Hi, I'd like us to develop a medical delivery quadcopter. Our customers are district health services and the small operators who fly for them. They need to get vaccines and blood samples to clinics that a van can't reach in time. It flies beyond the operator's sight, so losing one radio link mustn't mean losing touch with it. It carries 1 kg, counting whatever keeps the goods cold, and stays up for 0.6 hours with that on board. I want about 2 litres of room for medicine, kept cool for 2 hours on a 30 °C day. The clinic keeps the box, so treat the box as a throwaway item.

It lands, leaves the box on the ground with nobody near, and goes home. If the power fails in the air, the box must stay on. Landing pads are 1.5 m square, and the rotors have to stay inside that. Packed for the road, it must stand in a space 0.85 m square. One person carries it, so keep it under 5 kg without the payload. It has to take a level touchdown at 2 m/s fully loaded and fly again, and it will meet light rain. Batteries get swapped in the field by hand, without tools.

We'd build about 100 a year. It's a mid-priced product: buyers compare us with others, but they'll pay for something that can be repaired. How it's made and who supplies the parts is up to you.

# The design

I start with the weight, because everything else follows from it. My opening budget is 3.93 kg without payload. Adding up the groups gives more: hub 395 g, arms and legs 625, motors 750, propellers 270, battery 1,440, shells 385, electronics 300, release 170 and empty box 185, or about 4.52 kg. I therefore size for a take-off at 5.52 kg, which is 54 N. For control I want twice that in thrust, 27 N from each rotor.

The 1.5 m pad and the flight time pull against each other. Large propellers save power, and 600 mm ones leave at least 0.12 m to the pad's edge for an inexact landing. With the rotor axes 624 mm apart across and 648 mm fore and aft, the discs cover 1.22 x 1.25 m and pass 24 mm from each other. Four such discs have 1.13 m², so the ideal hover power is 54^1.5 / √(2 x 1.225 x 1.13) = 240 W. At a little over half overall efficiency that becomes 450 W. Propellers of 450 mm would need about 600 W, or 360 Wh for 0.6 hours. Eighteen 21700 cells, six in series and three in parallel, hold 18 x 3.6 x 5 = 324 Wh, and the 600 mm propellers ask for 270 Wh of it.

Rigid propellers would reach past the 0.85 m square however they were turned. Each blade therefore turns on a steel pin, up to 94° either way. Folded back toward the hub, the blades leave a machine of 0.70 x 0.73 m.

**Where the box hangs**

The obvious place for the box is under the middle, but the battery wants that place too. Stacking the release and box under the battery bay would need legs 85 mm longer. A leg is an 8 x 1 mm tube of 7075, 218 mm long. As a free-standing strut it carries π² x 71,000 x 137 / (4 x 218²) = 505 N. At 303 mm that falls to 261 N, below the landing load worked out next. So the box hangs ahead of the hub on a 3 mm lattice plate of 7075, with its underside 28.5 mm off the ground, and the battery slides in from the rear.

The price is balance. The loaded box shifts the centre of gravity forward by about 1.18 x 226 / 5.52 = 48 mm. Release, lattice plate and battery make that some 52 mm, and the front rotors carry about 58%. That is 15.7 N each. The motors are 7005 outrunners of 230 rpm/V, which give 0.0415 N m per ampere. Their controllers are limited to 17 A, which makes 0.7 N m for full thrust. The front pair's loaded hover takes 0.7 x 15.7 / 27 = 0.41 N m, inside the 0.45 N m rating, at about 46 turns a second.

**Arms that bend and ring**

A loaded touchdown at 2 m/s brings 11 J, or 2.8 J a leg. Arms and hub give some 17 mm, so each foot sees about 320 N. The nose-heavy load gives a front leg 3.2 J, but its 8 mm silicone sole takes about a quarter of that, so I keep 320 N for all four. The foot stands under the motor, 313 mm outboard of the last hub stud, and makes 100 N m there. A 20 x 1 mm tube of 6061-T6 has a section modulus of about 340 mm³ through the stud's holes. It would see 294 MPa and yield at 240. A 2 mm wall all the way out adds 77 g an arm. Instead I bond a second tube inside the root, 154 mm long and under 37 g. The modulus rises to about 567 mm³ and the stress falls to 177 MPa. Where the inner tube ends, the plain arm sees 133 MPa.

The doubler also stiffens the arm against the rotors. I estimate the first modes at 54 and 56 Hz, above the 46 Hz hover, but full throttle is 60 Hz and crosses them. Blades are matched in pairs and each propeller is balanced.

The arms are clamped between two 6061 sheets, 1.2 mm below and 1.5 mm above. Studs run through sleeves that stand on each tube's lower wall, so tightening a nut doesn't crush the tube. Nine posts tie the sheets together between the arms, and four of them also carry the lattice plate. The rotors' lift and the weight of battery and box meet in these plates. Canopy and skirts keep weather out and carry no more than the antennas and the satellite receiver.

**Letting go, and only then**

An electromagnet would drop the box when the power fails. I use two hooks on one shaft, turned by a servo through a crank and link. At full thrust the box pulls 24 N, 8.5 mm ahead of the shaft, which is 0.2 N m toward opening. That puts about 35 N in the link, whose line passes 0.85 mm beyond the servo's axis and presses the crank onto a stop. The load locks itself with no current. To release, the hooks swing 86° while a fixed fence holds the handle back, and the fingers draw out from under it. A lip in front and a roof above keep the handle from jumping off before that.

In a fall the box no longer weighs on its hooks, and its load can't hold the crank on the stop. Two pads on the lip's back therefore push the hooks toward opening, as the box does. They are soft self-adhesive neoprene, because glue doesn't hold on silicone. Each has 30 mm² and is squeezed by 1 mm in 6.5, which gives about 4.6 N. At 13 mm below the shaft the two make 0.12 N m, or 21 N in the link and 0.018 N m on the stop. The weight of crank and link makes only 0.001. With the box at full thrust the servo needs about 0.05 N m to lift the crank past the line, and it stalls at 1 N m.

The box is 0.6 mm card round a bought polystyrene liner. The room inside is 257 x 168 x 59 mm, or 2.5 litres, and the gel pack takes about a quarter of a litre. With 20 mm walls of 0.175 m² mean area and 25 K across them, 0.035 x 0.175 x 25 / 0.02 = 7.7 W leaks in. A 250 g gel pack absorbs about 83 kJ as it melts, which lasts 3 hours.

**Battery, wires and making it**

The pack hangs by its lid's edges in two acetal rails. Two sprung buttons catch behind the bay's rear wall, and foam at the front keeps them tight. Its connector floats 0.6 mm each way, more than the rails' play, so the contacts don't carry the pack. Motor wires run inside the arms and end in plugs small enough to pass the sleeves, so a motor is changed without soldering. A cellular modem and a separate telemetry radio serve the autopilot. A landing camera looks down through the bay's floor behind the rangefinder, and shares its lead.

A hundred a year doesn't pay for injection moulds. Flat metal is laser cut, shells and brackets are printed in ASA, and the pack's case in flame-retardant ABS. Highly loaded small pieces are milled or turned. The canopy gets a forming tool, so its walls have 3° of draft, and the silicone feet a small press mould. Motors, blades, cells and most electronics are bought; the power board is our own.

Assembly starts on the lower plate with controllers and power board. Then come the finished arms, the upper plate, lattice plate, rails, skirts, release, deck, pack and bay, and then canopy and propellers. Eight screws free the canopy, and with the deck off and its leads freed, the power board lifts out through the upper plate.

**Against the brief**

The model below still lacks three changes that I ask for under the touchdown, thicker hub plates, a stronger pack lid and a stronger lattice plate, and it isn't released until all are in.

- Payload 1 kg: to be tested. The rotors are sized to lift twice the loaded weight in all and 1.7 times the load on the front pair, but the front motors already hover at 91% of their rating. The weight still allowed below would use nearly all the rest, and if they run hot they must be larger. The gel pack takes 250 g of it.
- 0.6 hours: to be tested. It uses 83% of the pack. The box lies partly under the front discs, and I have allowed nothing for that, so its drag must be worked out.
- 2 litres: met, about 2.3 beside the gel pack. Cool for 2 hours: to be tested, 3 estimated.
- Pad: to be tested. The rotors span 1.22 x 1.25 m, but a satellite fix alone errs by more than the 0.12 m left, so the camera guides the landing onto a printed mark and square to it. At 5° off square 0.10 m is left. From 2 m up, 320 pixels over 60° cover 2.3 m, or 7 mm each, and 1° of error in tilt shifts the mark by 35 mm. That leaves nearly 0.06 m for gusts. Turned by 45°, the rotors would span 2 x (0.45 + 0.30) = 1.5 m and leave nothing. Packed size: met, 0.70 x 0.73 m.
- Under 5 kg: met by the tally at 4.52 kg, though 0.6 kg over my own budget. The three changes still to be made aren't in the tally. They must stay within the 0.48 kg left, and thrust and flight time must be worked out again with them.
- Touchdown at 2 m/s: not met yet, and to be tested. The arms hold at 320 N, but I estimate that the hub plates buckle near 350 N on a front arm, which is little margin. Aircraft practice asks 1.5 times the load, 480 N, so the plates must be thicker, at some weight. Stiffer plates also give less, which raises the 320 N, a leg's 505 N is only 5% above 480, and 480 N makes 266 MPa in an arm, past its yield, so arms and legs must be worked out again with them. The pack pulls about 330 N on its lid, so it is inspected after such a landing, and the loaded box can pull about 270 N on its hooks. At a clinic nobody is there to inspect the pack, so its lid and screw bosses must be strengthened until drop tests leave them sound. Behind its front bolts the lattice plate narrows to two 15 mm strips. The box's 270 N would make 24 N m there, or 530 MPa, and 7075 yields near 500, so the strips must be wider or thicker. Arms, hub and soles also use about 22 of the box's 28.5 mm above the ground, so the plate must be stiff enough to bend by less than 6 mm at the box.
- Box stays on without power: to be tested. The linkage locks under the load, and in a fall the pads hold the crank on its stop with 18 times the weight of crank and link. In vibration and gusts both are to be tested. Release with nobody near: to be tested.
- Two links: both are fitted, but their reach on a given route is to be tested. Battery swap without tools: met, two buttons pressed in by hand at about 17 N free the pack.
- Light rain: to be tested. Vents have membranes and the speed controllers are potted, but each arm keeps an open 8 mm hole, with drains and a dam behind it. If water reaches the hub, that hole must get a plug.
- 100 a year: not shown yet. It takes one forming tool and one press mould, but the hours of printing and assembly for two a week must be added up. Price: not costed, which must be done before release.
- Repair: met, screws and plugs free motors and blades. A controller or an arm also needs the upper plate off.

Two more points stay open. The arms need a tap test and a speed sweep before the first flight, and if they ring near full throttle, they need larger tubes, as longer inner ones would only bring them to about 60 Hz. The cells warm by about 20 K in a full flight, so a pack should start below 35 °C to end 5 K under the usual limit of 60 °C. The 20 K is an estimate, to be measured on the middle cells in a full flight. The autopilot reads the pack's thermistor and must still be set to refuse to leave base on a hotter one.

design.py (build123d, millimetres) builds the pieces and their assembly, and ends with product, the parts list, where each made piece names the folder of its shop programs. Its other words: bodies: what moves as one, the first standing still; joins: how the copies of a body hold; joints: a tree, each at 0 in the pose drawn; after: joints that move first; holds_by: the pair that keeps a setting, or hand, or load; stops: copies that meet at the end of a range; loops: pins that close a linkage; springs: their two ends; cables: drawn only; order: each copy with the way it comes from, and how far; show: about six seconds of the product at work; comes_out: pulls right out; carries: the load of its use; yearly: how many are made in a year; spec: the ratings, loads, sizes and flows of such a product; drives: what moves each axis; tools: tool points with their payload; balances: it walks, flies, swims or balances. Part 1 of 4:

FILE: design.py
"""Medical delivery quadcopter: four rotors on square arms, a slide-in battery, and a carton on a powered hook.
The nose points to -y, +x is the aircraft's left, and the feet stand on z = 0."""

from functools import cache
from math import acos, asin, atan2, copysign, cos, degrees, dist, hypot, radians, sin, tan

from build123d import *

# ---- Holes for screws
M3_CLEAR, M4_CLEAR = 3.4, 4.5
CLINCH_HOLE, STUD = 4.2, 4  # M3 self-clinching nut or standoff, M4 self-clinching stud
INSERT_HOLE, INSERT_LEN = 4, 4  # M3 heat-set insert
TAPPING_PILOT, SMALL_PILOT = 2.3, 1.7  # 2.9 and 2.2 screws for plastics
FIT = 0.2  # play a side on printed pieces
NIP = 0.02  # interference a side on bought pieces that are pushed home

# ---- Arms. Places along an arm count from where its axis crosses the aircraft's centre line.
ARM, ARM_LEN, ARM_Z = 20, 417, 239
ARM_WALL, ARM_R = 1, 0.5
ARM_OFFSET = 12  # the front pair crosses this far ahead of the centre, the rear pair as far behind
ARM_ANGLES = {"front left": -45, "rear left": 45, "rear right": 135, "front right": 225}
ARM_ROOT, ARM_BOLTS = 66, (78, 103, 128)
MOTOR_AT, TIP_RAKE = 441, 30
ARM_TIP = ARM_ROOT + ARM_LEN - ARM / 2 * tan(radians(TIP_RAKE))  # where the raked end crosses the axis
FISH_HOLE, FISH_AT = 8, MOTOR_AT - 55  # the motor's leads are guided in through it
GROMMET_HOLE, GROMMET_AT = 13, MOTOR_AT - 27  # the motor's plug passes through, and the grommet stretches over the plug
ARM_DRAIN, ARM_DRAINS, ARM_DAM = 3, (150, FISH_AT), 4  # rain leaves by the underside and is dammed off the hub
ARM_SLEEVE, MOTOR_SLEEVE, SLEEVE_PLAY = 7, 6, 0.1  # anti-crush sleeves, bonded in the upper wall
SLEEVE_LEN = ARM - ARM_WALL  # they stand on the lower wall, so each bolt clamps that wall whatever the tube's height
STUD_SEAT, MOTOR_SCREW_HOLE = STUD + 0.1, 3.2  # in the lower wall; the studs set the arm's line
DOUBLER_STOCK, DOUBLER_WALL, DOUBLER_AT = 18, 1.5, (96, 250)  # a tube bonded into the arm's root
DOUBLER, DOUBLER_LEAD_IN = ARM - 2 * ARM_WALL - 0.3, 0.5  # skimmed, to leave 0.15 a side for the epoxy
DOUBLER_SLOT, DOUBLER_SLOT_END = 12, 146  # the motor's plug passes the sleeves in these slots
PLUG_SIDE = ARM - 2 * ARM_WALL - 2 * FIT
ARM_BUSH_DEPTH, ARM_BUSH_MOUTH = 7, (ARM_WALL + ARM_DAM - ARM / 2, PLUG_SIDE / 2 - 1)  # the mouth's floor and roof
CAP_FACE = 2

# ---- Legs
LEG, LEG_WALL, LEG_LEN = 8, 1, 218
FOOT_D, FOOT_H = 10.4, 17
FOOT_SOLE, LEG_PLUG_HEAD, LEG_PLUG_LEN = 8, 1, 5  # the sole is the landing's cushion
SOCKET_W, SOCKET_SPAN, SOCKET_BASE, SOCKET_DROP = 11, 31, 4, 14
SOCKET_BOSS = (SOCKET_W, 16)
SOCKET_GROOVES = (SOCKET_W - 2.8, SOCKET_SPAN - 2.4, 3.2)  # the screws lie in the hollow cheeks: width, span, corner
SOCKET_SLOT, SOCKET_BORE, SOCKET_DEPTH, SOCKET_SCREW_Z = ARM + 0.4, LEG + 0.1, 12, -9  # the slot takes a painted extrusion
SOCKET_DRAIN, SOCKET_CHEEK = 5, ARM - 0.5  # the cheeks stop short of the motor plate, so the saddle clamps the tube

# ---- Hub
PLATE, UPPER_PLATE = 1.2, 1.5
LOWER_TOP, UPPER_UNDER = ARM_Z - ARM / 2, ARM_Z + ARM / 2
HUB_UNDER, HUB_TOP = LOWER_TOP - PLATE, UPPER_UNDER + UPPER_PLATE
NOTCH_Y, EAR_Y, WAIST_X, CORNER_R = 124.5, 134.5, 90, 5
OUTLINE = [(WAIST_X, 86), (104, 100), (69.5, EAR_Y), (32, EAR_Y), (24, NOTCH_Y)]  # one quarter
SKIRT_WALL, SIDE_SKIRT_HALF, LEDGE_W = 1.2, 83.5, 3.6
SKIRT_APEX = ARM_OFFSET + (ARM / 2 + FIT) * 2 ** 0.5  # an end skirt fills the angle between two arms, from this point
POST_W, POST_DEPTH, POST_SET_BACK = 9, 7, 1.9  # posts that take the canopy's screws
END_POST_X, SIDE_POST_Y = 50, 61
END_BOSS_X, SIDE_BOSS_Y, BOSS_IN = 41, 70, 6.5  # the skirts' screws
END_WINDOWS = [((-20, 20), (-112, -80)), ((-30, 30), (80, 114))]
EAR_WINDOW = [(39, 97), (63, 97), (79, 113), (71, 120), (39, 120)]
SIDE_WINDOW = [(56, 6), (78, 6), (78, 50), (56, 38)]
WAIST_POSTS = [*[(side * x, 0) for side in (-1, 1) for x in (52, WAIST_X - BOSS_IN)], (0, 76)]  # they keep the plates from buckling between the arms in a landing

# ---- Canopy. Heights count from its rim.
GASKET, GASKET_SQUEEZED, GASKET_W = 4.5, 3.2, 5.5  # it stops rattle and run-off; the hub itself is vented
RIM_Z = HUB_TOP + GASKET_SQUEEZED
CANOPY_WALL, CANOPY_DRAFT, CANOPY_BEVEL = 1.25, 3, 2
SEAL, SEAL_SQUEEZED = 1.5, 1.2  # rubber under all that is screwed to the canopy, whose outer face varies with the draw
CANOPY_ROWS = [  # y, the spine's edge (x, z), its foot (x, z), the shoulder's height, the height at the brim
    (-140, (9, 23.5), (24, 23), 23, 17),
    (-105, (13, 30.5), (29, 28), 27, 18),
    (-70, (17, 38), (34, 32.5), 29.5, 19),
    (-35, (20, 42.5), (38, 36), 31.5, 19),
    (0, (22, 44), (41, 37.5), 33, 18.5),
    (35, (23, 43), (43, 36.5), 34.5, 16),
    (70, (23, 39.5), (44, 34), 35, 14.5),
    (105, (23, 33.5), (44, 31), 32.5, 16),
    (140, (23, 25), (44, 24.5), 24, 15),
]
SHOULDER_X, BRIM_X = 68, 110
WINDOW, WINDOW_R, WINDOW_Z = (38, 16), 2, 13.5
CANOPY_SCREW_Z = 11
LOUVRES, LOUVRE_W = [(-68, 30), (-77, 25)], 2  # y, length
MEMBRANE, MEMBRANE_Y = (38, 18, 0.3), -72.5  # under the louvres: it passes air and stops rain
VENT_FLANGE, VENT_SLIT, WALL_MEMBRANE = 1.2, (30, 1.2), (38, 16, 0.3)  # the wall vents' slits step down outward by their own height, and a membrane backs them
MAST_Y, MAST_Z, MAST_SLOPE = -101, 30.6, 12  # the mast's seat
MAST_W, MAST_CHORD, MAST_TOP_CHORD, MAST_H, MAST_LEAN, MAST_PAD = 14, 32, 30, 74, 39, 4
MAST_BORE, MAST_SCREWS, MAST_CABLE_HOLE = (10, 5.5), (-11, 8), 10.5  # the puck's plug passes through
BRACE_Y, BRACE_HEAD, BRACE_X, BRACE_T, BRACE_KNEE, BRACE_TOE, BRACE_PLAY = (-15, 12), 4, 29, 3.2, -20, (-7, -29), 0.5  # the mast's brace, from under its seat
PUCK_D, PUCK_RIM, PUCK_H, PUCK_Y = 86, 9, 15, -186
PUCK_SCREWS = (-4, -16)  # from the puck's centre
STEP_Y, STEP_Z = 112, 27  # the flat that the antennas stand on
BLADE_X, BLADE_Y, BLADE_W, BLADE_H, BLADE_FOOT, BLADE_HEAD, BLADE_STEP = 51, 118, 32, 80, 7, 10, 44
BLADE_SCREW_X, COAX_HOLE, BLADE_BACKING = 13, 5, (34, 12, 2.4)
AERIAL, BLADE_WALL, BLADE_SOLID = (18, 1, 74), 1.4, 12  # the blade is hollow above its screws

# ---- Motor, a 7005 outrunner, and propeller
MOTOR_Z = UPPER_UNDER + PLATE
MOTOR_D, MOTOR_H, BELL_GAP = 78, 23, 2.5
MOTOR_PLATE_D = 74
MOTOR_PCD, PROP_PILOT, PROP_SCREWS = 25, 4, 12  # 4 x M3 base; 4 mm pilot with 2 x M3 propeller seat
SEAT_Z = 25.5
STATOR_D, STATOR_BORE, STACK, STACK_Z, SLOTS, POLES = 70, 42, 5, 9, 24, 28
MOTOR_SHAFT, BEARING_D, BEARING_W, BEARING_Z = 6, 13, 5, (2.5, 12.5)  # 686 bearings
BELL_LAND = (8, 0.8)  # across, high: the bell stands on the upper bearing's inner ring, and the circlip holds it under the lower one
YOKE_W, YOKE_T, YOKE_BLOCK, YOKE_GAP, PIVOT_R, PROP_CAP_T = 14, 4, 20, 5, 19, 2
ROOT_W, ROOT_T, ROOT_END = 17, 6.2, 59
PIVOT_BORE, PIVOT_JOURNAL, PIVOT_PRESS, PIVOT_HEAD, PIVOT_TAPPED = 6, 5.98, 6.03, (7.5, 1), 8  # the blade's steel pin
BLADE_BUSH = (8, PIVOT_BORE, 6)  # standard wrapped bush: outside, bore, length
THRUST_T, WAVE_T = 0.5, 0.5
ROOT_Z = YOKE_T + WAVE_T + THRUST_T
YOKE_H = ROOT_Z + ROOT_T + THRUST_T
BLADE_ROWS = [  # radius, leading edge (across, up), trailing edge (across, up), thickness
    (42, (-7.5, 0), (7.5, -0.5), 4),
    (76, (-13, 2), (36, -8), 5.5),
    (188, (-9, 1.5), (25.5, -3.5), 3.2),
    (300, (-5, 0.5), (15, -2), 1.6),
]
_corner = (YOKE_BLOCK / 2 - PIVOT_R, YOKE_W / 2)
FOLD = degrees(atan2(_corner[1], _corner[0]) - asin(ROOT_W / 2 / hypot(*_corner)))  # until the shank meets the yoke's block

# ---- Battery bay
BAY_W, BAY_L, BAY_Z, BAY_R = 136, 220, 135, 4
BAY_WALL = 1
BAY_SEAM_X = 24
JAMB_X, JAMB_T, TENON, TENON_PLAY = (43.5, 54), 6, 2.4, 0.4  # posts that lead the latch's load into the lower plate
BAY_LUG_X, BAY_LUG_Y, BAY_LUG, SUNK_HEAD = 75, (-62, 0, 62), 5, 6.72
GUSSET_Y, GUSSET = 103, (23, 7, 30)  # under the ears: reach, drop at the tip, drop at the wall
RANGER_AT, RANGER_SCREW_X, RANGER_BOSS = (52, 5), 17, 6  # lengthwise beside the pack, well aft of the carton
CAMERA_AT = (52, 54)  # the landing camera, on bosses like the rangefinder's; the carton stays 58 degrees off its axis
CLIP_Y, CLIP_Z, CLIP_WALL, RANGER_LEAD = (-28, -72), 170, 1.2, 2  # clips hold its lead on the wall, out of the pack's way
AIR_SLOT, AIR_SLOTS = (38, 11), [(x, y) for x in (-42, 0, 42) for y in range(-100, 100, 14)]  # in the floor
BUTTON_Y, BUTTON_Z = -92, 170  # arming button, on the right side

# ---- Battery pack: 21700 cells, six rows in series of three in parallel
# Its case is shut. The cells make 16 W in a hover, and end a full flight about 20 K warmer than they began.
CELL_D, CELL_H, CELL_PITCH, CELL_ROWS, CELL_COLUMNS, CELL_Y = 21.2, 70.6, 22.5, 6, 3, 22
CELL_BORE = CELL_D + 0.1
HOLDER_H, HOLDER_WEB, HOLDER_VENT, STRIP_T, STRIP_W, STRIP_TIE = 2, 1.2, 8, 0.3, 10, 6
CELL_BUTTON, CELL_RING, BARRIER, BARRIER_T = (9, 0.5), (20.5, 10, 0.4), (60, 131), 0.25  # a ring covers each can's shoulder, a sheet each layer of links
END_ROW = (CELL_ROWS - 1) / 2 * CELL_PITCH
LOWER_LINKS, UPPER_LINKS = [k * CELL_PITCH for k in (-2, 0, 2)], [k * CELL_PITCH for k in (-1, 1)]  # from the pack's middle; each has a balance tap
TAP_HOLE, TAP_D, TAP_PITCH, HEADER_Z = 5, 1, 4, (14, 20)  # the taps end in a header on the protection board's back
PAD, PAD_SQUEEZED, PAD_SIZE = 2, 1.4, (16, 128)
PACK_FRONT, PACK_REAR, PACK_W, PACK_WALL, PACK_FLOOR = -62, 128, 72.4, 1.2, 1.6
LID_T, LID_W, LID_RIB, RUNNER_END, LID_LEAD_IN = 2.4, 82, 4, 104, 0.7
LID_LIP, LID_BOSS = (1.2, 2), (7, 7.6, 10)  # the lip laps the cell room's rim on its inside
LID_RIB_X, LID_PAD_Y = 4, (-35, 81)  # pads as deep as the ribs run from the lid's corners to here, and take the screws' load into the runners
FLOOR_RIB, DRAIN, DRAIN_Y = 2.4, (12, 4), (22.5, 57)  # ribs keep the links 4 above the floor; the drains lie under the floor barrier, which is their baffle
LID_Z = HUB_UNDER - 3 - LID_T
PACK_H = PACK_FLOOR + FLOOR_RIB + 2 * (PAD_SQUEEZED + BARRIER_T + STRIP_T) + CELL_H + LID_RIB
PACK_Z = LID_Z - PACK_H
CELL_Z = PACK_Z + PACK_FLOOR + FLOOR_RIB + PAD_SQUEEZED + BARRIER_T + STRIP_T
CELL_TOP = CELL_Z + CELL_H
BUS_D, BUS_SADDLES = 4, (-18, 22, 62)  # the main leads, and the lid's saddles that hold the long one
BUS_Z = CELL_TOP + STRIP_T + BARRIER_T + BUS_D / 2 + 0.05
HANDLE_W, HANDLE_BAR, HANDLE_REACH = 10, 5, 28
LID_SCREWS = [(x, y) for y in (-57.5, 95) for x in (-32, 32)]
PACK_TRAVEL = 200
MONITOR, MONITOR_Y, TERMINAL_X, TERMINAL_OUT = (50, 1.6, 40), -50.5, 11.5, 4
LATCH_Y, LATCH_H, LATCH_GAP, LATCH_TRAVEL = (100, 126.5), 10, 6, 4.5
DETENT_END, DETENT_OUT, THUMB_Y, THUMB_OUT = BAY_L / 2 - BAY_WALL, 3.8, (113, 124), 7
BUFFER, BUFFER_SQUEEZED, OVERTRAVEL = 4.5, 3.3, 0.7  # foam holds the detents against the bay's wall; the pack goes in by the overtravel to latch
STOP_Y = PACK_FRONT - BUFFER_SQUEEZED
LATCH_Z = LID_Z - FIT - LATCH_H / 2
SPRING_D, SPRING_WIRE, SPRING_FITTED, SPRING_FREE, SPRING_COILS, SPRING_Y = 7.2, 0.8, 40, 51, 16, 114
CONNECTOR_Z, NOSE, POLE_X, CONNECTOR_SCREW_X, CONNECTOR_EAR = 214.5, (22, 9, 15), 5.5, 17, 4.5
SOCKET_FLANGE, FLOAT, SHROUD_PLAY, SHROUD_DEPTH = (30, 14.6, 2.6), 0.6, 0.1, 10.5  # the socket floats by more than the rails' play, so the contacts carry none of the pack
RAIL_Y, RAIL_IN, RAIL_W, RAIL_H, RAIL_GROOVE, RAIL_PLAY = (-54, 98), PACK_W / 2 + 0.6, 11.2, 8.2, 4.5, 0.4
RAIL_SCREW_X, RAIL_SCREW_Y = 44.7, (-45, 22, 89)
RAIL_FLARE, RAIL_WAIST, RAIL_BOSS = (1.5, 8), 7, 16  # the groove's mouths: rise and length; the rail's width between its screws' bosses
STOP_W, STOP_T, STOP_FLANGE, STOP_DROP, STOP_SCREWS, STOP_WINDOW = 45, 3, 20, 25, (13, 9), (NOSE[0] + 2 * FLOAT, NOSE[1] + 2 * FLOAT, 2.5)

# ---- Cargo release
CARRIER_T, CARRIER_SPACER, CARRIER_W, CARRIER_NOSE = 3, 5, 100, -235
CARRIER_Z = HUB_UNDER - CARRIER_SPACER - CARRIER_T
SKIRT_Z = CARRIER_Z + CARRIER_T
CARRIER_BOLTS = [(x, y) for y in (-117, -80) for x in (-30, 30)]
HOOK_Y, HOOK_Z = -218, 186  # the hooks' axis; the release's sizes count from it
BOX_W, BOX_Y, BOX_UNDER, BOX_R, BOX_WALL = 80, (-12, 72), -10, 4, 1
BOX_TOP = CARRIER_Z - HOOK_Z
CHEEK_Y, CHEEK_DROP = (0, 28), 3  # the side walls reach lower beside the hooks
HOOK_X, HOOK_W, HOOK_HUB, HOOK_SEAT, HOOK_TIP = 25, 12, 6.5, -31, (-32, -17)
HOOK_BACK, HOOK_BOW = (0.5, -34.5), (-16, -35.5)  # the shank's back edge at its foot, and the middle of the underside
HOOK_THROAT = (-9.8, -4.5)  # the flat that the handle sits on, from finger to shank
HOOK_SHAFT, HOOK_BORE, SHAFT_LEN, SHAFT_FLAT = 5.96, 6, 76, 2.5
BULKHEAD_X, BULKHEAD_T, BUSH_D, BUSH_LEN, CHASSIS_FLOOR = 10.4, 7, 8, 6, 2
RELEASE_SCREWS = [(-BULKHEAD_X, 0), (BULKHEAD_X, 0), (0, 66.5)]
STRIPPER_W, STRIPPER_DROP, STRIPPER_WALL = 48, 20, 1.6  # it holds the handle back while the fingers draw out
KEEPER_W, KEEPER_T, KEEPER_LAP = 70, 2, 2  # a lip, flush with the box, that reaches down before the handle's top edge
HOOK_PAD, HOOK_PAD_AT = (6, 6.5, 5), (HOOK_X + 5, -13.3)  # between keeper and hook, above the handle; the shut hook squeezes it by 1
STEADY_Y, STEADY_W, STEADY_PLAY = (27, 33), 10, 2  # a heel over the carton's rear lid, which stops an aft swing at 3 degrees
STRIPPER_SCREWS = [(-BULKHEAD_X, 11), (BULKHEAD_X, 11)]
SERVO_AT, SERVO_X = (46, 3), 3.6  # its output's (y, z), and the x of its ears
SERVO_L, SERVO_W, SERVO_EARS, SERVO_EAR_T, SERVO_UP, SERVO_DOWN, SERVO_AXIS = 40.4, 20, 54.5, 2.5, 10, 26.7, 10.1  # standard servo case
SERVO_HOLES = [(SERVO_AXIS - SERVO_L / 2 + x, y) for x in (-24.75, 24.75) for y in (-5, 5)]
SERVO_LEAD_X = SERVO_X + 4 - SERVO_DOWN
SPLINE, SPLINE_ROOT, SPLINE_TEETH, SPLINE_TOP, HORN_SINK = 5.9, 5.4, 25, 15.4, 1.9  # standard servo spline
TAIL, TAIL_ANGLE, CRANK, LINK, LINK_T, LINK_W, EYE_R, LINK_PIN, PIN_SHOULDER = 12.5, 23, 10.5, 45, 2, 4, 4, 4, 2.5
HORN_TOP, HORN_T, SERVO_SWING = HOOK_X - PIN_SHOULDER - SERVO_X, 3, 128
TAIL_AT = (TAIL * cos(radians(TAIL_ANGLE)), TAIL * sin(radians(TAIL_ANGLE)))


def bearing_of(a, b):
    return degrees(atan2(b[1] - a[1], b[0] - a[0]))


def polar(radius, angle, centre=(0, 0)):
    return (centre[0] + radius * cos(radians(angle)), centre[1] + radius * sin(radians(angle)))


def included(a, b, opposite):
    """The angle between a triangle's sides a and b."""
    return degrees(acos((a * a + b * b - opposite * opposite) / (2 * a * b)))


PAST_CENTRE = 180 - included(dist(TAIL_AT, SERVO_AT), CRANK, LINK)  # shut, the load presses the crank on its stop
CRANK_ANGLE = bearing_of(TAIL_AT, SERVO_AT) - PAST_CENTRE
CRANK_AT = polar(CRANK, CRANK_ANGLE, SERVO_AT)
_open = polar(CRANK, CRANK_ANGLE + SERVO_SWING, SERVO_AT)
HOOK_SWING = bearing_of((0, 0), _open) + included(hypot(*_open), TAIL, LINK) - TAIL_ANGLE

# ---- Carton
CARTON_L, CARTON_W, CARTON_H, CARTON_Y, CARTON_Z = 301, 212, 104, -226.5, 28.5
CARD, CREASE, GLUE_TAB = 0.6, 1, 10
HANDLE_H, HANDLE_GAP = 35, 0.1
CREST_W, CREST_H = 44, 5  # the handle rises behind the keeper, so that it can't twist out under it
GRIP_W, GRIP_UNDER, GRIP_TOP, GRIP_R, GRIP_NOTCH = 116, CARTON_H + 3, HOOK_Z + HOOK_SEAT - CARTON_Z, 6, 2
CARTON_LIFT = 1.5  # until the handle meets the stripper's roof: less than its notches are deep
WRAP_L = CARTON_L - 2 * (CARD + FIT)
FLAP_LEAN, FLAP_SHOULDER, FLAP_PEAK, FLAP_SLIT = 28, 16, 42, (2, 32)
FLAP_Z, FLAP_BEND = CARTON_H + 1, (CREASE + CARD / 2) * tan(radians(FLAP_LEAN / 2))
FLAP_CORNER = (-CARD / 2, FLAP_Z + FLAP_BEND)  # from the end's outer face
FLAP_ROOT = polar(FLAP_BEND, 90 + FLAP_LEAN, FLAP_CORNER)
CATCH = polar(FLAP_SLIT[1] - 0.1, 90 + FLAP_LEAN, (CARTON_L / 2 + FLAP_ROOT[0], FLAP_ROOT[1]))  # the slit's end lies in a notch of the handle here, behind a hooked ear
EAR_HOOK, NOTCH_W, NOTCH_PLAY = 2, 3, 0.3  # the handle is pressed down to let the flap over; the load draws it up into the catch
LINER, LINER_WALL, LINER_PLUG = (CARTON_L - 4, CARTON_W - 4, CARTON_H - 5), 20, 4

# ---- Electrics
BOARD, BOARD_R, BOARD_T, BOARD_STANDOFF, BOARD_HOLE = (64, 80), 4, 1.6, 6, 3.2
BOARD_Z = HUB_UNDER + BOARD_STANDOFF
BOARD_SCREWS = [(x, y) for y in (-35, 35) for x in (-25, 25)]
BATTERY_PADS = [(6, -34), (-6, -34)]  # plus, minus
ESC_PADS_X, ESC_PADS_Y = 27.5, (7.5, 15.3, 23)  # minus, plus, signal
BATTERY_WIRE_HOLE, ESC_WIRE_HOLE = 3.75, 2.5
POWER_PORT, SIGNAL_PORT, SERVO_PORT, MODEM_PORT = (-9, 2), (9, 2), (-15.5, -33.5), (-12, 33.5)
ESC_SIZE, ESC_AT, ESC_SINK, ESC_HOLE, THERMAL_PAD = (26, 46), (69, 28), 4.5, (7, 14), 0.5
MOTOR_PLUG, MOTOR_SOCKET, PHASE_PITCH = (13, 11.2, 5), (10, 13.2, 7), 3.5  # MR30
SUPPLY_PLUG, SUPPLY_SOCKET, SUPPLY_PITCH = (13, 14, 5), (10, 16, 7), 4.5  # XT30(2+2)
DECK_W, DECK_Y, DECK_T, DECK_STANDOFF = 96, (-48, 100), 1.5, 10
DECK_Z = UPPER_UNDER + DECK_STANDOFF
DECK_TOP = DECK_Z + DECK_T
DECK_SCREWS = [(x, y) for y in (-30, 88) for x in (-42, 42)]
PILOT, PILOT_Y, DAMPER = (50, 82, 15.5), -12, 8
DAMPERS = [(x, y) for y in (-28, 28) for x in (-18, 18)]
PILOT_Z = DECK_TOP + DAMPER
PORT, PORT_DEPTH, PORT_PITCH = (9, 4), 3, 1.25  # JST GH, 6 poles
OUTPUT_PORT = (PORT[0] + PORT_PITCH, PORT[1])  # JST GH, 7 poles: the output lead enters no socket of the power lead
PORT_X, PORT_Z = (-17, -6, 6, 17), (4, 11)
RADIO, RADIO_X, RADIO_Y = (28, 42, 10), 20, 77
RECEIVER, RECEIVER_AT = (16, 30, 8), (39, 8)
BUZZER_D, BUZZER_H = 12, 8

UP = (Align.CENTER, Align.CENTER, Align.MIN)
DOWN = (Align.CENTER, Align.CENTER, Align.MAX)
SIDES = (-1, 1)


# ======== Shared shapes

def quarters(x, y):
    return [(sx * x, sy * y) for sy in SIDES for sx in SIDES]


def mirrored(half):
    """A closed outline from its half at +x."""
    return [*half, *[(-x, y) for x, y in reversed(half) if x]]


def rounded(points, radius):
    """A polygon with round corners, to add to a sketch."""
    turn = sum(a[0] * b[1] - a[1] * b[0] for a, b in zip(points, [*points[1:], points[0]]))
    with BuildSketch() as outline:
        Polygon(*(points if turn > 0 else points[::-1]), align=None)
        if radius:
            fillet(outline.vertices(), radius)
    return outline.sketch


def span(x, y):
    """The corners of a rectangle between two x and two y."""
    return [(x[0], y[0]), (x[1], y[0]), (x[1], y[1]), (x[0], y[1])]


def block(x, y, z):
    """A box between two x, two y and two z, to add to a part."""
    return Solid.make_box(*(abs(b - a) for a, b in (x, y, z)), Plane((min(x), min(y), min(z))))


@cache
def plan(inset=0.0):
    """The hub's outline from above, drawn in by inset."""
    with BuildSketch() as outline:
        add(rounded(mirrored([*[(x, -y) for x, y in reversed(OUTLINE)], *OUTLINE]), CORNER_R))
        if inset:
            offset(amount=-inset)
    return outline.sketch


def arm_frame(angle, z=0):
    return Pos(0, ARM_OFFSET if sin(radians(angle)) > 0 else -ARM_OFFSET, z) * Rot(0, 0, angle)


def along_arms(places):
    return [tuple((arm_frame(angle) * Pos(s, 0)).position)[:2] for angle in ARM_ANGLES.values() for s in places]


def wall_plane(heading, reach, along, z):
    """On the canopy's drafted wall, z above its rim: x along the wall, y up it, z outward."""
    out = Vector(*polar(1, heading))
    side = Vector(0, 0, 1).cross(out)
    lean = tan(radians(CANOPY_DRAFT))
    return Plane(out * (reach - z * lean) + side * along + Vector(0, 0, z), x_dir=side, z_dir=out + Vector(0, 0, lean))


ARM_BOLT_AT = along_arms(ARM_BOLTS)
MOTOR_SCREW_AT = [MOTOR_AT + side * MOTOR_PCD / 2 for side in SIDES]
ARM_UPPER_HOLES = [*[(s, ARM_SLEEVE + SLEEVE_PLAY) for s in ARM_BOLTS], (FISH_AT, FISH_HOLE), (GROMMET_AT, GROMMET_HOLE), *[(s, MOTOR_SLEEVE + SLEEVE_PLAY) for s in MOTOR_SCREW_AT]]
ARM_LOWER_HOLES = [*[(s, STUD_SEAT) for s in ARM_BOLTS], *[(s, ARM_DRAIN) for s in ARM_DRAINS], *[(s, MOTOR_SCREW_HOLE) for s in MOTOR_SCREW_AT]]
DOUBLER_HOLES = [*[(s, ARM_SLEEVE + SLEEVE_PLAY) for s in ARM_BOLTS[1:]], (ARM_DRAINS[0], ARM_DRAIN)]
WINDOWS = [(-90, NOTCH_Y), (0, WAIST_X), (90, NOTCH_Y), (180, WAIST_X)]  # heading, reach
POSTS = [(heading, reach, side * along) for heading, reach, along in ((-90, EAR_Y, END_POST_X), (0, WAIST_X, SIDE_POST_Y), (90, EAR_Y, END_POST_X), (180, WAIST_X, SIDE_POST_Y)) for side in SIDES]
SKIRT_SCREWS = [*quarters(END_BOSS_X, EAR_Y - BOSS_IN), *quarters(WAIST_X - BOSS_IN, SIDE_BOSS_Y)]
BAY_SCREWS = [(side * BAY_LUG_X, y) for side in SIDES for y in BAY_LUG_Y]
RAIL_SCREWS = [(side * RAIL_SCREW_X, y) for side in SIDES for y in RAIL_SCREW_Y]
STOP_SCREW_AT = [(side * STOP_SCREWS[0], STOP_Y - STOP_SCREWS[1]) for side in SIDES]
ESC_SCREWS = [(x + side * ESC_HOLE[0], y + side * ESC_HOLE[1]) for x, y in quarters(*ESC_AT) for side in SIDES]
BLADE_SCREWS = [(side * BLADE_X + way * BLADE_SCREW_X, BLADE_Y) for side in SIDES for way in SIDES]
MAST_SEAT = Plane((0, MAST_Y, MAST_Z), x_dir=(1, 0, 0), z_dir=(0, *polar(1, 90 + MAST_SLOPE)))
BRACE_SEAT = MAST_SEAT.offset(-CANOPY_WALL)
MAST_FRONT = polar(-MAST_CHORD / 2, MAST_SLOPE)
MAST_TOP_Y = MAST_FRONT[0] - (MAST_H - MAST_FRONT[1]) * tan(radians(MAST_LEAN)) + MAST_TOP_CHORD / 2  # the middle of its top, from its seat
CELL_AT = [((column - (CELL_COLUMNS - 1) / 2) * CELL_PITCH, (row - (CELL_ROWS - 1) / 2) * CELL_PITCH) for row in range(CELL_ROWS) for column in range(CELL_COLUMNS)]


# ======== Arms and legs

def make_arm():
    with BuildPart() as arm:
        with BuildSketch(Plane.YZ.offset(ARM_ROOT)):
            RectangleRounded(ARM, ARM, ARM_R)
            Rectangle(ARM - 2 * ARM_WALL, ARM - 2 * ARM_WALL, mode=Mode.SUBTRACT)
        extrude(amount=ARM_LEN + 1)
        split(bisect_by=Plane((ARM_TIP, 0, 0), z_dir=(cos(radians(TIP_RAKE)), 0, -sin(radians(TIP_RAKE)))), keep=Keep.BOTTOM)
        for holes, wall in ((ARM_UPPER_HOLES, UP), (ARM_LOWER_HOLES, DOWN)):
            for s, d in holes:
                with Locations((s, 0)):
                    Cylinder(d / 2, ARM, align=wall, mode=Mode.SUBTRACT)
    return arm.part


def make_arm_doubler():
    """Nearly doubles the section where the arm bends most. It lifts the arm's first modes to 54 and 56 Hz, clear of the loaded hover at 39 and 46 Hz,
    and keeps the root elastic in a landing. The hub's sleeves pass through it and fix its place"""
    with BuildPart() as doubler:
        with BuildSketch(Plane.YZ.offset(DOUBLER_AT[0])):
            Rectangle(DOUBLER, DOUBLER)
            Rectangle(DOUBLER_STOCK - 2 * DOUBLER_WALL, DOUBLER_STOCK - 2 * DOUBLER_WALL, mode=Mode.SUBTRACT)
        extrude(amount=DOUBLER_AT[1] - DOUBLER_AT[0])
        chamfer(doubler.faces().sort_by(Axis.X)[-1].outer_wire().edges(), DOUBLER_LEAD_IN)
        with BuildSketch(Plane.XZ):
            add(doubler_slot())
        extrude(amount=DOUBLER, both=True, mode=Mode.SUBTRACT)
        for s, d in DOUBLER_HOLES:
            with Locations((s, 0)):
                Hole(d / 2)
    return doubler.part


def doubler_slot():
    return rounded(span((DOUBLER_AT[0] - DOUBLER_SLOT, DOUBLER_SLOT_END), (-DOUBLER_SLOT / 2, DOUBLER_SLOT / 2)), 4)


def make_arm_bush():
    """Guards the phase wires at the tube's sawn root. It enters the tube by two tongues, of which the lower is a dam"""
    with BuildPart() as bush:
        with BuildSketch():
            RectangleRounded(PLUG_SIDE, PLUG_SIDE, 1)
        extrude(amount=ARM_BUSH_DEPTH)
        chamfer(bush.edges().group_by(Axis.Z)[-1], 0.3)
        add(block((-ARM / 2, ARM / 2), ARM_BUSH_MOUTH, (0, ARM_BUSH_DEPTH)), mode=Mode.SUBTRACT)  # open sides let the motor's plug pass the inner sleeve
        with BuildSketch():
            RectangleRounded(ARM - 2 * FIT, ARM - 2 * FIT, 1)
        extrude(amount=-1.2)
        with BuildSketch(Plane.XY.offset(-1.2)):
            add(rounded(span((1 - PLUG_SIDE / 2, PLUG_SIDE / 2 - 1), ARM_BUSH_MOUTH), 1))
        extrude(amount=9, mode=Mode.SUBTRACT)
    return bush.part


def make_tip_cap():
    """Its face lies in XY; the plug leans by the arm's rake."""
    lean, stretch = Vector(0, sin(radians(TIP_RAKE)), cos(radians(TIP_RAKE))), 1 / cos(radians(TIP_RAKE))
    with BuildPart() as cap:
        with BuildSketch():
            RectangleRounded(ARM, ARM * stretch, 0.6)
        extrude(amount=CAP_FACE * stretch, dir=-lean)
        split(bisect_by=Plane.XZ.offset(0.4 - ARM * stretch / 2))  # blunt edges
        split(bisect_by=Plane.XZ.offset(ARM * stretch / 2 + 0.6), keep=Keep.BOTTOM)
        with BuildSketch():
            RectangleRounded(PLUG_SIDE, PLUG_SIDE * stretch, 1)
            RectangleRounded(PLUG_SIDE - 3, (PLUG_SIDE - 3) * stretch, 1, mode=Mode.SUBTRACT)
        extrude(amount=6, dir=lean)
        chamfer(cap.faces().sort_by(Axis.Z)[-1].outer_wire().edges(), 0.3)
    return cap.part


def make_motor_plate():
    """Spreads the motor's load over tube and leg socket; its windows let in cooling air."""
    with BuildPart() as plate:
        with BuildSketch():
            Circle(MOTOR_PLATE_D / 2)
            Circle(BEARING_D / 2, mode=Mode.SUBTRACT)
            with PolarLocations(MOTOR_PCD / 2, 4):
                Circle(M3_CLEAR / 2, mode=Mode.SUBTRACT)
            for k in range(4):
                with BuildLine(mode=Mode.PRIVATE) as middle:
                    CenterArc((0, 0), MOTOR_AT - GROMMET_AT, 90 * k - 24, 48)
                SlotArc(middle.edges()[0], 17, mode=Mode.SUBTRACT)
        extrude(amount=PLATE)
    return plate.part


def make_leg_socket():
    """A saddle round the arm, drawn up by two of the motor's screws. z = 0 is the arm's underside."""
    with BuildPart() as socket:
        with BuildSketch(Plane.XY.offset(-SOCKET_BASE)):
            RectangleRounded(SOCKET_W, SOCKET_SPAN, 2)
        extrude(amount=SOCKET_BASE + SOCKET_CHEEK)
        with BuildSketch():
            Rectangle(SOCKET_W, SOCKET_SLOT)
            RectangleRounded(*SOCKET_GROOVES)
        extrude(amount=ARM, mode=Mode.SUBTRACT)
        with BuildSketch(Plane.XY.offset(-SOCKET_DROP)):
            SlotOverall(SOCKET_BOSS[1], SOCKET_BOSS[0], rotation=90)
        extrude(amount=SOCKET_DROP - SOCKET_BASE)
        with Locations(Plane.XY.offset(-SOCKET_DROP).reverse()):
            CounterSinkHole(SOCKET_BORE / 2, SOCKET_BORE / 2 + 0.3, SOCKET_DEPTH, 90)
        Hole(SOCKET_DRAIN / 2)
        with Locations(*[(0, side * MOTOR_PCD / 2) for side in SIDES]):
            Hole(3.2 / 2)
        with Locations(Plane((0, 0, SOCKET_SCREW_Z), z_dir=(0, 1, 0))):
            Cylinder(3 / 2, SOCKET_SPAN, align=UP, mode=Mode.SUBTRACT)  # M3 set screw
    return socket.part


def make_leg():
    with BuildPart() as leg:
        Cylinder(LEG / 2, LEG_LEN, align=UP)
        Hole(LEG / 2 - LEG_WALL)
    return leg.part


def make_leg_plug():
    """Shuts the leg's end, so that the tube presses on the whole sole and doesn't cut it"""
    with BuildPart() as plug:
        Cylinder(LEG / 2, LEG_PLUG_HEAD, align=UP)
        Cylinder(LEG / 2 - LEG_WALL - FIT, LEG_PLUG_HEAD + LEG_PLUG_LEN, align=UP)
        chamfer(plug.edges().sort_by(Axis.Z)[-1], 0.4)
    return plug.part


def make_foot():
    with BuildPart() as foot:
        Cylinder(FOOT_D / 2, FOOT_H, align=UP)
        fillet(foot.edges().sort_by(Axis.Z)[0], 2.5)
        with Locations((0, 0, FOOT_H)):
            CounterSinkHole(LEG / 2 - 0.1, LEG / 2 + 0.3, FOOT_H - FOOT_SOLE, 90)  # stretched over the leg
    return foot.part


# ======== Hub

def hub_outline(rear_window=EAR_WINDOW):
    """Inside the skirts, but out to the canopy's rim over each arm."""
    with BuildSketch() as outline:
        with Locations(*[arm_frame(angle) * Pos(130, 0) for angle in ARM_ANGLES.values()]):
            Rectangle(26, ARM - 2)
        add(plan(), mode=Mode.INTERSECT)
        add(plan(SKIRT_WALL + FIT))
        with Locations(*CARRIER_BOLTS):
            Circle(M4_CLEAR / 2, mode=Mode.SUBTRACT)
        with Locations(*WAIST_POSTS):
            Circle(M3_CLEAR / 2, mode=Mode.SUBTRACT)
        for sy, end_window, window in zip(SIDES, END_WINDOWS, (EAR_WINDOW, rear_window)):
            add(rounded(span(*end_window), 5), mode=Mode.SUBTRACT)
            for sx in SIDES:
                add(rounded([(sx * x, sy * y) for x, y in window], 4), mode=Mode.SUBTRACT)
    return outline.sketch


def make_lower_plate():
    (inner, front), (outer, _), mortise = *EAR_WINDOW[:2], BAY_L / 2 + TENON_PLAY
    with BuildPart() as plate:
        with BuildSketch():
            add(hub_outline([(inner, front), (outer, front), (outer + mortise - front, mortise), (inner, mortise)]))  # the bay's tenons bear on the rear windows
            for y in ((-66, -42), (-28, 28), (42, 72)):  # lightening
                add(rounded(span((-34, 34), y), 6), mode=Mode.SUBTRACT)
            for side in SIDES:
                add(rounded(span((side * inner, side * 66), (116, 127)), 4), mode=Mode.SUBTRACT)
            with Locations(*BAY_SCREWS, *RAIL_SCREWS, *STOP_SCREW_AT, *BOARD_SCREWS):
                Circle(CLINCH_HOLE / 2, mode=Mode.SUBTRACT)
            with Locations(*ARM_BOLT_AT):
                Circle(STUD / 2, mode=Mode.SUBTRACT)
            with Locations(*ESC_SCREWS):
                Circle(M3_CLEAR / 2, mode=Mode.SUBTRACT)
        extrude(amount=PLATE)
    return plate.part


def post_places(inward):
    return [Rot(0, 0, heading) * Pos(reach - inward, along) for heading, reach, along in POSTS]


def make_upper_plate():
    ankle = BRACE_SEAT.from_local_coords((0, *BRACE_TOE)).Y
    shin = BRACE_SEAT.from_local_coords((0, BRACE_Y[0], BRACE_TOE[1])).Y
    with BuildPart() as plate:
        with BuildSketch():
            add(hub_outline())
            RectangleRounded(BOARD[0] + 4, BOARD[1] + 4, BOARD_R + 1, mode=Mode.SUBTRACT)  # unplugged, the power board lifts out through it
            for side in SIDES:  # lightening, the way to the controllers' plugs, and a slot for each foot of the mast's brace
                add(rounded(span((-22, 22), (side * 50, side * 70)), 5), mode=Mode.SUBTRACT)
                for end in SIDES:
                    add(rounded([(side * x, end * y) for x, y in SIDE_WINDOW], 5), mode=Mode.SUBTRACT)
                add(rounded(span((side * (BRACE_X - BRACE_T - BRACE_PLAY), side * (BRACE_X + BRACE_PLAY)), (shin - BRACE_PLAY, ankle + BRACE_PLAY)), 0.5), mode=Mode.SUBTRACT)
            with Locations(*post_places(0)):
                RectangleRounded(2 * (POST_SET_BACK + POST_DEPTH + FIT), POST_W + 2 * FIT, 0.6, mode=Mode.SUBTRACT)
            with Locations(*DECK_SCREWS):
                Circle(CLINCH_HOLE / 2, mode=Mode.SUBTRACT)
            with Locations(*ARM_BOLT_AT):
                Circle(M4_CLEAR / 2, mode=Mode.SUBTRACT)
            with Locations(*SKIRT_SCREWS):
                Circle(3.2 / 2, mode=Mode.SUBTRACT)
        extrude(amount=UPPER_PLATE)
    return plate.part


def skirt(region, reach, post_y, boss_y, heading):
    """The stretch of the black band that faces +x when the hub is turned back by heading. z = 0 is its lower edge."""
    low, boss_top, rim, depth = LOWER_TOP + 0.5 - SKIRT_Z, UPPER_UNDER - SKIRT_Z, RIM_Z - SKIRT_Z, BOSS_IN + 3.5
    wall, back = reach - SKIRT_WALL + 0.2, reach - POST_SET_BACK - POST_DEPTH
    with BuildPart() as band:
        with BuildSketch():
            add(plan(), rotation=-heading)
            add(plan(SKIRT_WALL), rotation=-heading, mode=Mode.SUBTRACT)
            add(rounded(region, 0), mode=Mode.INTERSECT)
        extrude(amount=HUB_TOP - SKIRT_Z)
        for side in SIDES:
            with BuildSketch(Plane.XZ.offset(-side * boss_y)):
                add(rounded([(wall, low), (wall, boss_top), (reach - depth, boss_top), (reach - depth, low + depth)], 0))
            extrude(amount=POST_W / 2, both=True)
            with BuildSketch(Plane.XZ.offset(-side * post_y)):
                top = rim + CANOPY_SCREW_Z + POST_W / 2
                add(rounded([(wall, low), (wall, boss_top), (reach - POST_SET_BACK, boss_top), (reach - POST_SET_BACK, rim + CANOPY_SCREW_Z), (reach - POST_SET_BACK - 0.3, top), (back, top), (back, low + depth)], 0))
            extrude(amount=POST_W / 2, both=True)
            with Locations((reach - BOSS_IN, side * boss_y, boss_top)):
                Hole(TAPPING_PILOT / 2, 10)
            with Locations(Pos(0, 0, rim) * wall_plane(0, reach, side * post_y, CANOPY_SCREW_Z).location):
                Hole(INSERT_HOLE / 2, CANOPY_WALL + INSERT_LEN + 1.5)
    return band.part


@cache
def make_front_skirt():
    return skirt([(SKIRT_APEX, 0), (SKIRT_APEX + 150, -150), (SKIRT_APEX + 150, 150)], EAR_Y, END_POST_X, END_BOSS_X, 90)


def make_rear_skirt():
    with BuildPart() as band:
        add(make_front_skirt())
        Box(3 * EAR_Y, LID_W + 2, HUB_UNDER - SKIRT_Z, align=UP, mode=Mode.SUBTRACT)  # the pack passes under it
    return band.part


def make_side_skirt():
    return skirt(span((0, 150), (-SIDE_SKIRT_HALF, SIDE_SKIRT_HALF)), WAIST_X, SIDE_POST_Y, SIDE_BOSS_Y, 0)


def make_ear_ledge():
    """Carries the black band on under an arm, from skirt to skirt. Turned over, it serves the other side."""
    start, apex = SIDE_SKIRT_HALF + FIT, SKIRT_APEX - FIT * 2 ** 0.5
    with BuildPart() as ledge:
        with BuildSketch() as strip:
            add(plan())
            add(plan(LEDGE_W), mode=Mode.SUBTRACT)
            add(rounded([(start - apex, start), (150, start), (150, 150 + apex)], 0), mode=Mode.INTERSECT)
            chamfer(strip.vertices().sort_by(Axis.Y)[-2:], 0.6)
        extrude(amount=(HUB_UNDER - SKIRT_Z) / 2, both=True)
    return ledge.part


def make_gasket():
    with BuildPart() as gasket:
        with BuildSketch():
            add(plan(-0.5))
            add(plan(GASKET_W), mode=Mode.SUBTRACT)
            with Locations(*post_places(POST_SET_BACK + POST_DEPTH / 2)):
                Rectangle(POST_DEPTH, POST_W + 1, mode=Mode.SUBTRACT)
            with Locations(*SKIRT_SCREWS, *WAIST_POSTS):
                Circle(4, mode=Mode.SUBTRACT)
            with Locations(*ARM_BOLT_AT):
                Circle(4.5, mode=Mode.SUBTRACT)
        extrude(amount=GASKET)
    return gasket.part


# ======== Canopy

@cache
def canopy_body(wall=0.0, below=0.0):
    """The canopy as a solid; with wall, the room inside it, which is also the forming tool. It reaches below its rim by below."""
    lean, high = tan(radians(CANOPY_DRAFT)), 48
    with BuildPart() as roof:
        for y, spine, foot, shoulder, brim in CANOPY_ROWS:
            with BuildSketch(Plane.XZ.offset(-y)):
                crest = [(x, z - 1.03 * wall) for x, z in ((BRIM_X, brim), (SHOULDER_X, shoulder), foot, spine)]
                Polygon(*mirrored([(BRIM_X, -20), *crest]), align=None)
        loft()
        with BuildSketch(Plane.YZ):  # the antennas' flat
            add(rounded([(STEP_Y - wall * 0.4, STEP_Z - wall), (160, STEP_Z - wall), (160, high), (STEP_Y - wall * 0.4 - (high - STEP_Z + wall), high)], 0))
        extrude(amount=BRIM_X + 1, both=True, mode=Mode.SUBTRACT)

    def on_roof(inset, lift):
        """The plan's outline, laid on the roof and lifted."""
        def laid(point):
            return Vector(point.X, point.Y, lift + max(hit.Z for hit, _ in roof.part.find_intersection_points(Axis(point, (0, 0, 1)))))
        return Wire([Edge.make_spline([laid(edge @ t) for t in (0, 0.25, 0.5, 0.75, 1)]) for edge in plan(inset).wire().edges()])

    eaves, bevel = wall + 22 * lean, CANOPY_BEVEL - 0.4 * wall
    sides = [Pos(0, 0, -below) * plan(wall - below * lean).wire(), on_roof(eaves, -bevel), on_roof(eaves + bevel + 0.5, 0.8), Pos(0, 0, high) * plan(eaves + bevel + 0.5).wire()]
    with BuildPart() as body:
        add(Solid.make_loft(sides, ruled=True))
        add(roof.part, mode=Mode.INTERSECT)
        with BuildSketch(MAST_SEAT.offset(-wall)):  # the mast's seat
            RectangleRounded(MAST_W + 1 + 0.8 * wall, MAST_CHORD + 1 + 0.8 * wall, 1)
        extrude(amount=3 + wall, taper=-45, mode=Mode.SUBTRACT)
    return body.part


def make_canopy():
    with BuildPart() as canopy:
        add(canopy_body())
        add(canopy_body(CANOPY_WALL, 1), mode=Mode.SUBTRACT)
        for heading, reach in WINDOWS:
            with BuildSketch(Plane((*polar(reach - 3, heading), WINDOW_Z), x_dir=(*polar(1, heading + 90), 0), z_dir=(*polar(1, heading), 0))):
                RectangleRounded(*WINDOW, WINDOW_R)
            extrude(amount=4, mode=Mode.SUBTRACT)
        with Locations(*[wall_plane(*post, CANOPY_SCREW_Z) for post in POSTS]):
            Hole(M3_CLEAR / 2, 3)
        with BuildSketch():
            for y, length in LOUVRES:
                with Locations((0, y)):
                    SlotOverall(length, LOUVRE_W)
        extrude(amount=50, mode=Mode.SUBTRACT)
        with Locations(MAST_SEAT):
            Hole(MAST_CABLE_HOLE / 2, 4)
            with Locations(*[(0, y) for y in MAST_SCREWS]):
                Hole(3.2 / 2, 4)
        with Locations(*[(x, y, STEP_Z) for x, y in BLADE_SCREWS]):
            Hole(2.5 / 2, 4)
        with Locations(*[(side * BLADE_X, BLADE_Y, STEP_Z) for side in SIDES]):
            Hole(COAX_HOLE / 2, 4)
    return canopy.part


def make_vent_membrane():
    """As it lies on the roof's underside"""
    with BuildPart() as membrane:
        with BuildSketch():
            with Locations((0, MEMBRANE_Y)):
                RectangleRounded(*MEMBRANE[:2], 2)
        extrude(amount=50)
        add(canopy_body(CANOPY_WALL, 1), mode=Mode.INTERSECT)
        with Locations((0, 0, -MEMBRANE[2])):
            add(canopy_body(CANOPY_WALL, 1), mode=Mode.SUBTRACT)
    return membrane.part

def make_vent():
    """Fills a window of the canopy from inside. z = 0 is the wall's inner face."""
    wide, high = VENT_SLIT
    with BuildPart() as vent:
        with BuildSketch():
            RectangleRounded(WINDOW[0] + 4, WINDOW[1] + 1.6, WINDOW_R + 1)
        extrude(amount=-VENT_FLANGE)
        with BuildSketch():
            RectangleRounded(WINDOW[0] - 2 * FIT, WINDOW[1] - 3 * FIT, WINDOW_R)
        extrude(amount=CANOPY_WALL - 0.1)
        with BuildSketch(Plane.YZ):
            with GridLocations(4, 0, 3, 1):
                add(rounded([(0, -2), (high, -2), (high, -high / 2), (0, high / 2), (0, 2), (-high, 2), (-high, high / 2), (0, -high / 2)], 0))
        extrude(amount=wide / 2, both=True, mode=Mode.SUBTRACT)
    return vent.part


def make_wall_membrane():
    """Stuck on a vent's flange, all round its slits"""
    with BuildPart() as membrane:
        with BuildSketch():
            RectangleRounded(*WALL_MEMBRANE[:2], 2)
        extrude(amount=-WALL_MEMBRANE[2])
    return membrane.part


def make_mast():
    """Its origin is the middle of its foot."""
    nose, rear = PUCK_Y - MAST_Y + PUCK_SCREWS[1] - 5, polar(MAST_CHORD / 2, MAST_SLOPE)
    under = MAST_TOP_Y - MAST_TOP_CHORD / 2 + MAST_PAD * tan(radians(MAST_LEAN))
    seat = Plane((0, 0, 0), MAST_SEAT.x_dir, MAST_SEAT.z_dir)
    with BuildPart() as mast:
        with BuildSketch(Plane.YZ):
            Polygon(MAST_FRONT, rear, (rear[0], rear[1] + 2.5), (MAST_TOP_Y + MAST_TOP_CHORD / 2, MAST_H), (nose, MAST_H), (nose, MAST_H - MAST_PAD), (under, MAST_H - MAST_PAD), align=None)
        extrude(amount=MAST_W / 2, both=True)
        chamfer([e for e in mast.edges() if e.length > MAST_H], 1.5)
        split(bisect_by=Plane.XY.offset(MAST_FRONT[1] + 0.4))  # a blunt toe
        for along, chord in ((-10, MAST_BORE[1] - 1), (14, MAST_BORE[1] + 1.5), (45, 3 * MAST_BORE[1]), (110, 3 * MAST_BORE[1])):  # the cable's way, widening upward
            with BuildSketch(Plane((0, 0, 0), x_dir=(1, 0, 0), z_dir=(0, MAST_TOP_Y, MAST_H)).offset(along)):
                Rectangle(MAST_BORE[0], chord)
        loft(ruled=True, mode=Mode.SUBTRACT)
        with Locations(seat):
            with Locations(*[(0, y) for y in MAST_SCREWS]):
                Hole(TAPPING_PILOT / 2, 9)
        with Locations(*[(0, PUCK_Y - MAST_Y + y, MAST_H) for y in PUCK_SCREWS]):
            Hole(M3_CLEAR / 2, MAST_PAD)
    return mast.part


def make_mast_brace():
    """Backs the mast's foot and stands in two slots of the upper plate, which takes a knock off the thin canopy"""
    (front, rear), (heel, ankle), neck = BRACE_Y, BRACE_TOE, MAST_W / 2 + 1
    sole, mitre = ankle - 8, BRACE_T * tan(radians(22.5))
    with BuildPart() as brace:
        with BuildSketch(Plane.XZ.offset(-front)):
            add(rounded(mirrored([(neck, 0), (BRACE_X, BRACE_KNEE), (BRACE_X, sole + 1.5), (BRACE_X - 0.8, sole), (BRACE_X - BRACE_T + 0.8, sole), (BRACE_X - BRACE_T, sole + 1.5),
                                  (BRACE_X - BRACE_T, BRACE_KNEE - mitre), (neck - 1, -BRACE_HEAD)]), 0))
        extrude(amount=front - rear)
        with BuildSketch(Plane.YZ):  # the feet's rear edges are plumb
            Polygon((front, sole), (heel - 3, sole), (heel - 6 * tan(radians(MAST_SLOPE)), ankle - 6), BRACE_TOE, (rear, -2 * BRACE_HEAD), (rear, 0), (front, 0), align=None)
        extrude(amount=BRACE_X, both=True, mode=Mode.INTERSECT)
        Hole(MAST_CABLE_HOLE / 2)
        with Locations(*[(0, y) for y in MAST_SCREWS]):
            Hole(3.2 / 2)
    return brace.part


def make_mast_gasket():
    with BuildPart() as gasket:
        with BuildSketch():
            RectangleRounded(MAST_W, MAST_CHORD, 1)
            Circle(MAST_CABLE_HOLE / 2, mode=Mode.SUBTRACT)
            with Locations(*[(0, y) for y in MAST_SCREWS]):
                Circle(3.2 / 2, mode=Mode.SUBTRACT)
        extrude(amount=SEAL)
    return gasket.part


def make_antenna_gasket():
    with BuildPart() as gasket:
        with BuildSketch():
            RectangleRounded(BLADE_W, BLADE_FOOT, 1)
            Circle(4 / 2, mode=Mode.SUBTRACT)
            with GridLocations(2 * BLADE_SCREW_X, 0, 2, 1):
                Circle(2.5 / 2, mode=Mode.SUBTRACT)
        extrude(amount=SEAL)
    return gasket.part


def make_antenna_backing():
    """Spreads a knock on the antenna over the canopy's flat"""
    with BuildPart() as backing:
        with BuildSketch():
            RectangleRounded(*BLADE_BACKING[:2], 2)
            Circle(COAX_HOLE / 2 + 0.5, mode=Mode.SUBTRACT)
            with GridLocations(2 * BLADE_SCREW_X, 0, 2, 1):
                Circle(2.5 / 2, mode=Mode.SUBTRACT)
        extrude(amount=BLADE_BACKING[2])
    return backing.part


def make_antenna_blade():
    front, inside, step = -BLADE_FOOT / 2, BLADE_WALL - BLADE_FOOT / 2, BLADE_HEAD - BLADE_FOOT
    with BuildPart() as blade:
        with BuildSketch(Plane.YZ):
            Polygon((front, 0), (-front, 0), (-front, BLADE_STEP - step), (front + BLADE_HEAD, BLADE_STEP), (front + BLADE_HEAD, BLADE_H), (front, BLADE_H), align=None)
        extrude(amount=BLADE_W / 2, both=True)
        chamfer([*blade.edges().filter_by(Axis.Z).group_by(Axis.Y)[0], *blade.edges().group_by(Axis.Z)[-1]], 0.8)
        Box(AERIAL[0] + 2 * FIT, BLADE_FOOT - 2 * BLADE_WALL, BLADE_SOLID, align=UP, mode=Mode.SUBTRACT)
        with BuildSketch(Plane.YZ) as hollow:  # under a gabled roof
            Polygon((inside, BLADE_SOLID), (-inside, BLADE_SOLID), (-inside, BLADE_STEP - step + 1), (step - inside, BLADE_STEP + 1), (step - inside, BLADE_H - BLADE_WALL), (inside, BLADE_H - BLADE_WALL), align=None)
            chamfer(hollow.vertices().group_by(Axis.Y)[-1], 2.4)
        extrude(amount=BLADE_W / 2 - BLADE_WALL, both=True, mode=Mode.SUBTRACT)
        with Locations(*[(side * BLADE_SCREW_X, 0) for side in SIDES]):
            Hole(SMALL_PILOT / 2, 9.5)
    return blade.part


# ======== Propellers

def make_yoke():
    """Two steel pins are pressed up through it, and the cap is screwed down hard on pins and block."""
    with BuildPart() as yoke:
        with BuildSketch():
            SlotCenterToCenter(2 * PIVOT_R, YOKE_W)
        extrude(amount=YOKE_T)
        Box(YOKE_BLOCK, YOKE_W, YOKE_H, align=UP)
        with Locations((0, 0, YOKE_T)):  # parts the block into two posts
            Box(YOKE_GAP, YOKE_W, YOKE_H, align=UP, mode=Mode.SUBTRACT)
        with Locations(Plane.XY.reverse()):
            CounterSinkHole(PROP_PILOT / 2, PROP_PILOT / 2 + 0.3, counter_sink_angle=90)
        with GridLocations(PROP_SCREWS, 0, 2, 1):
            Hole(3.2 / 2)
        with Locations(Plane.XY.reverse()):
            with GridLocations(2 * PIVOT_R, 0, 2, 1):
                CounterSinkHole(PIVOT_BORE / 2, PIVOT_BORE / 2 + 0.3, counter_sink_angle=90)
    return yoke.part


def make_blade_pin():
    """Head, press seat and journal; z = 0 is the yoke's underside"""
    (head, high), seat, journal = PIVOT_HEAD, PIVOT_PRESS / 2, PIVOT_JOURNAL / 2
    with BuildPart() as pin:
        with BuildSketch(Plane.XZ):
            Polygon((0, -high), (head / 2, -high), (head / 2, 0), (seat, 0), (seat, YOKE_T - 0.3), (journal, YOKE_T), (journal, YOKE_H - 0.3), (journal - 0.3, YOKE_H), (0, YOKE_H), align=None)
        revolve(axis=Axis.Z)
        Hole(2.5 / 2)
        with Locations((0, 0, YOKE_H)):
            Hole(3 / 2, PIVOT_TAPPED)  # M3
    return pin.part


def make_prop_cap():
    with BuildPart() as cap:
        with BuildSketch():
            SlotCenterToCenter(2 * PIVOT_R, YOKE_W)
            with Locations(*[(side * x, 0) for side in SIDES for x in (PROP_SCREWS / 2, PIVOT_R)]):
                Circle(3.2 / 2, mode=Mode.SUBTRACT)
        extrude(amount=PROP_CAP_T)
    return cap.part


def make_cw_blade():
    """Along +x from its pivot; it leads with its edge at -y."""
    with BuildPart() as blade:
        for radius, nose, tail, thick in BLADE_ROWS:
            nose, chord = Vector(nose), Vector(tail) - Vector(nose)
            up = Vector(-chord.Y, chord.X).normalized() * thick
            with BuildSketch(Plane.YZ.offset(radius - PIVOT_R)):
                with BuildLine():  # a cambered aerofoil
                    Spline(*[nose + chord * along + up * high for along, high in ((0, 0), (0.08, 0.4), (0.3, 0.65), (0.65, 0.5), (1, 0.06))])
                    Line(nose + chord + up * 0.06, nose + chord - up * 0.06)
                    Spline(*[nose + chord * along + up * high for along, high in ((1, -0.06), (0.65, -0.15), (0.3, -0.35), (0.08, -0.28), (0, 0))])
                make_face()
        loft(ruled=True)
        with BuildSketch():
            with Locations(((ROOT_END - PIVOT_R - ROOT_W / 2) / 2, 0)):
                SlotCenterToCenter(ROOT_END - PIVOT_R - ROOT_W / 2, ROOT_W)
            Circle(BLADE_BUSH[0] / 2, mode=Mode.SUBTRACT)
        extrude(amount=ROOT_T / 2, both=True)
    return blade.part


def make_ccw_blade():
    with BuildPart() as blade:
        add(mirror(make_cw_blade(), Plane.XZ, mode=Mode.PRIVATE))
    return blade.part
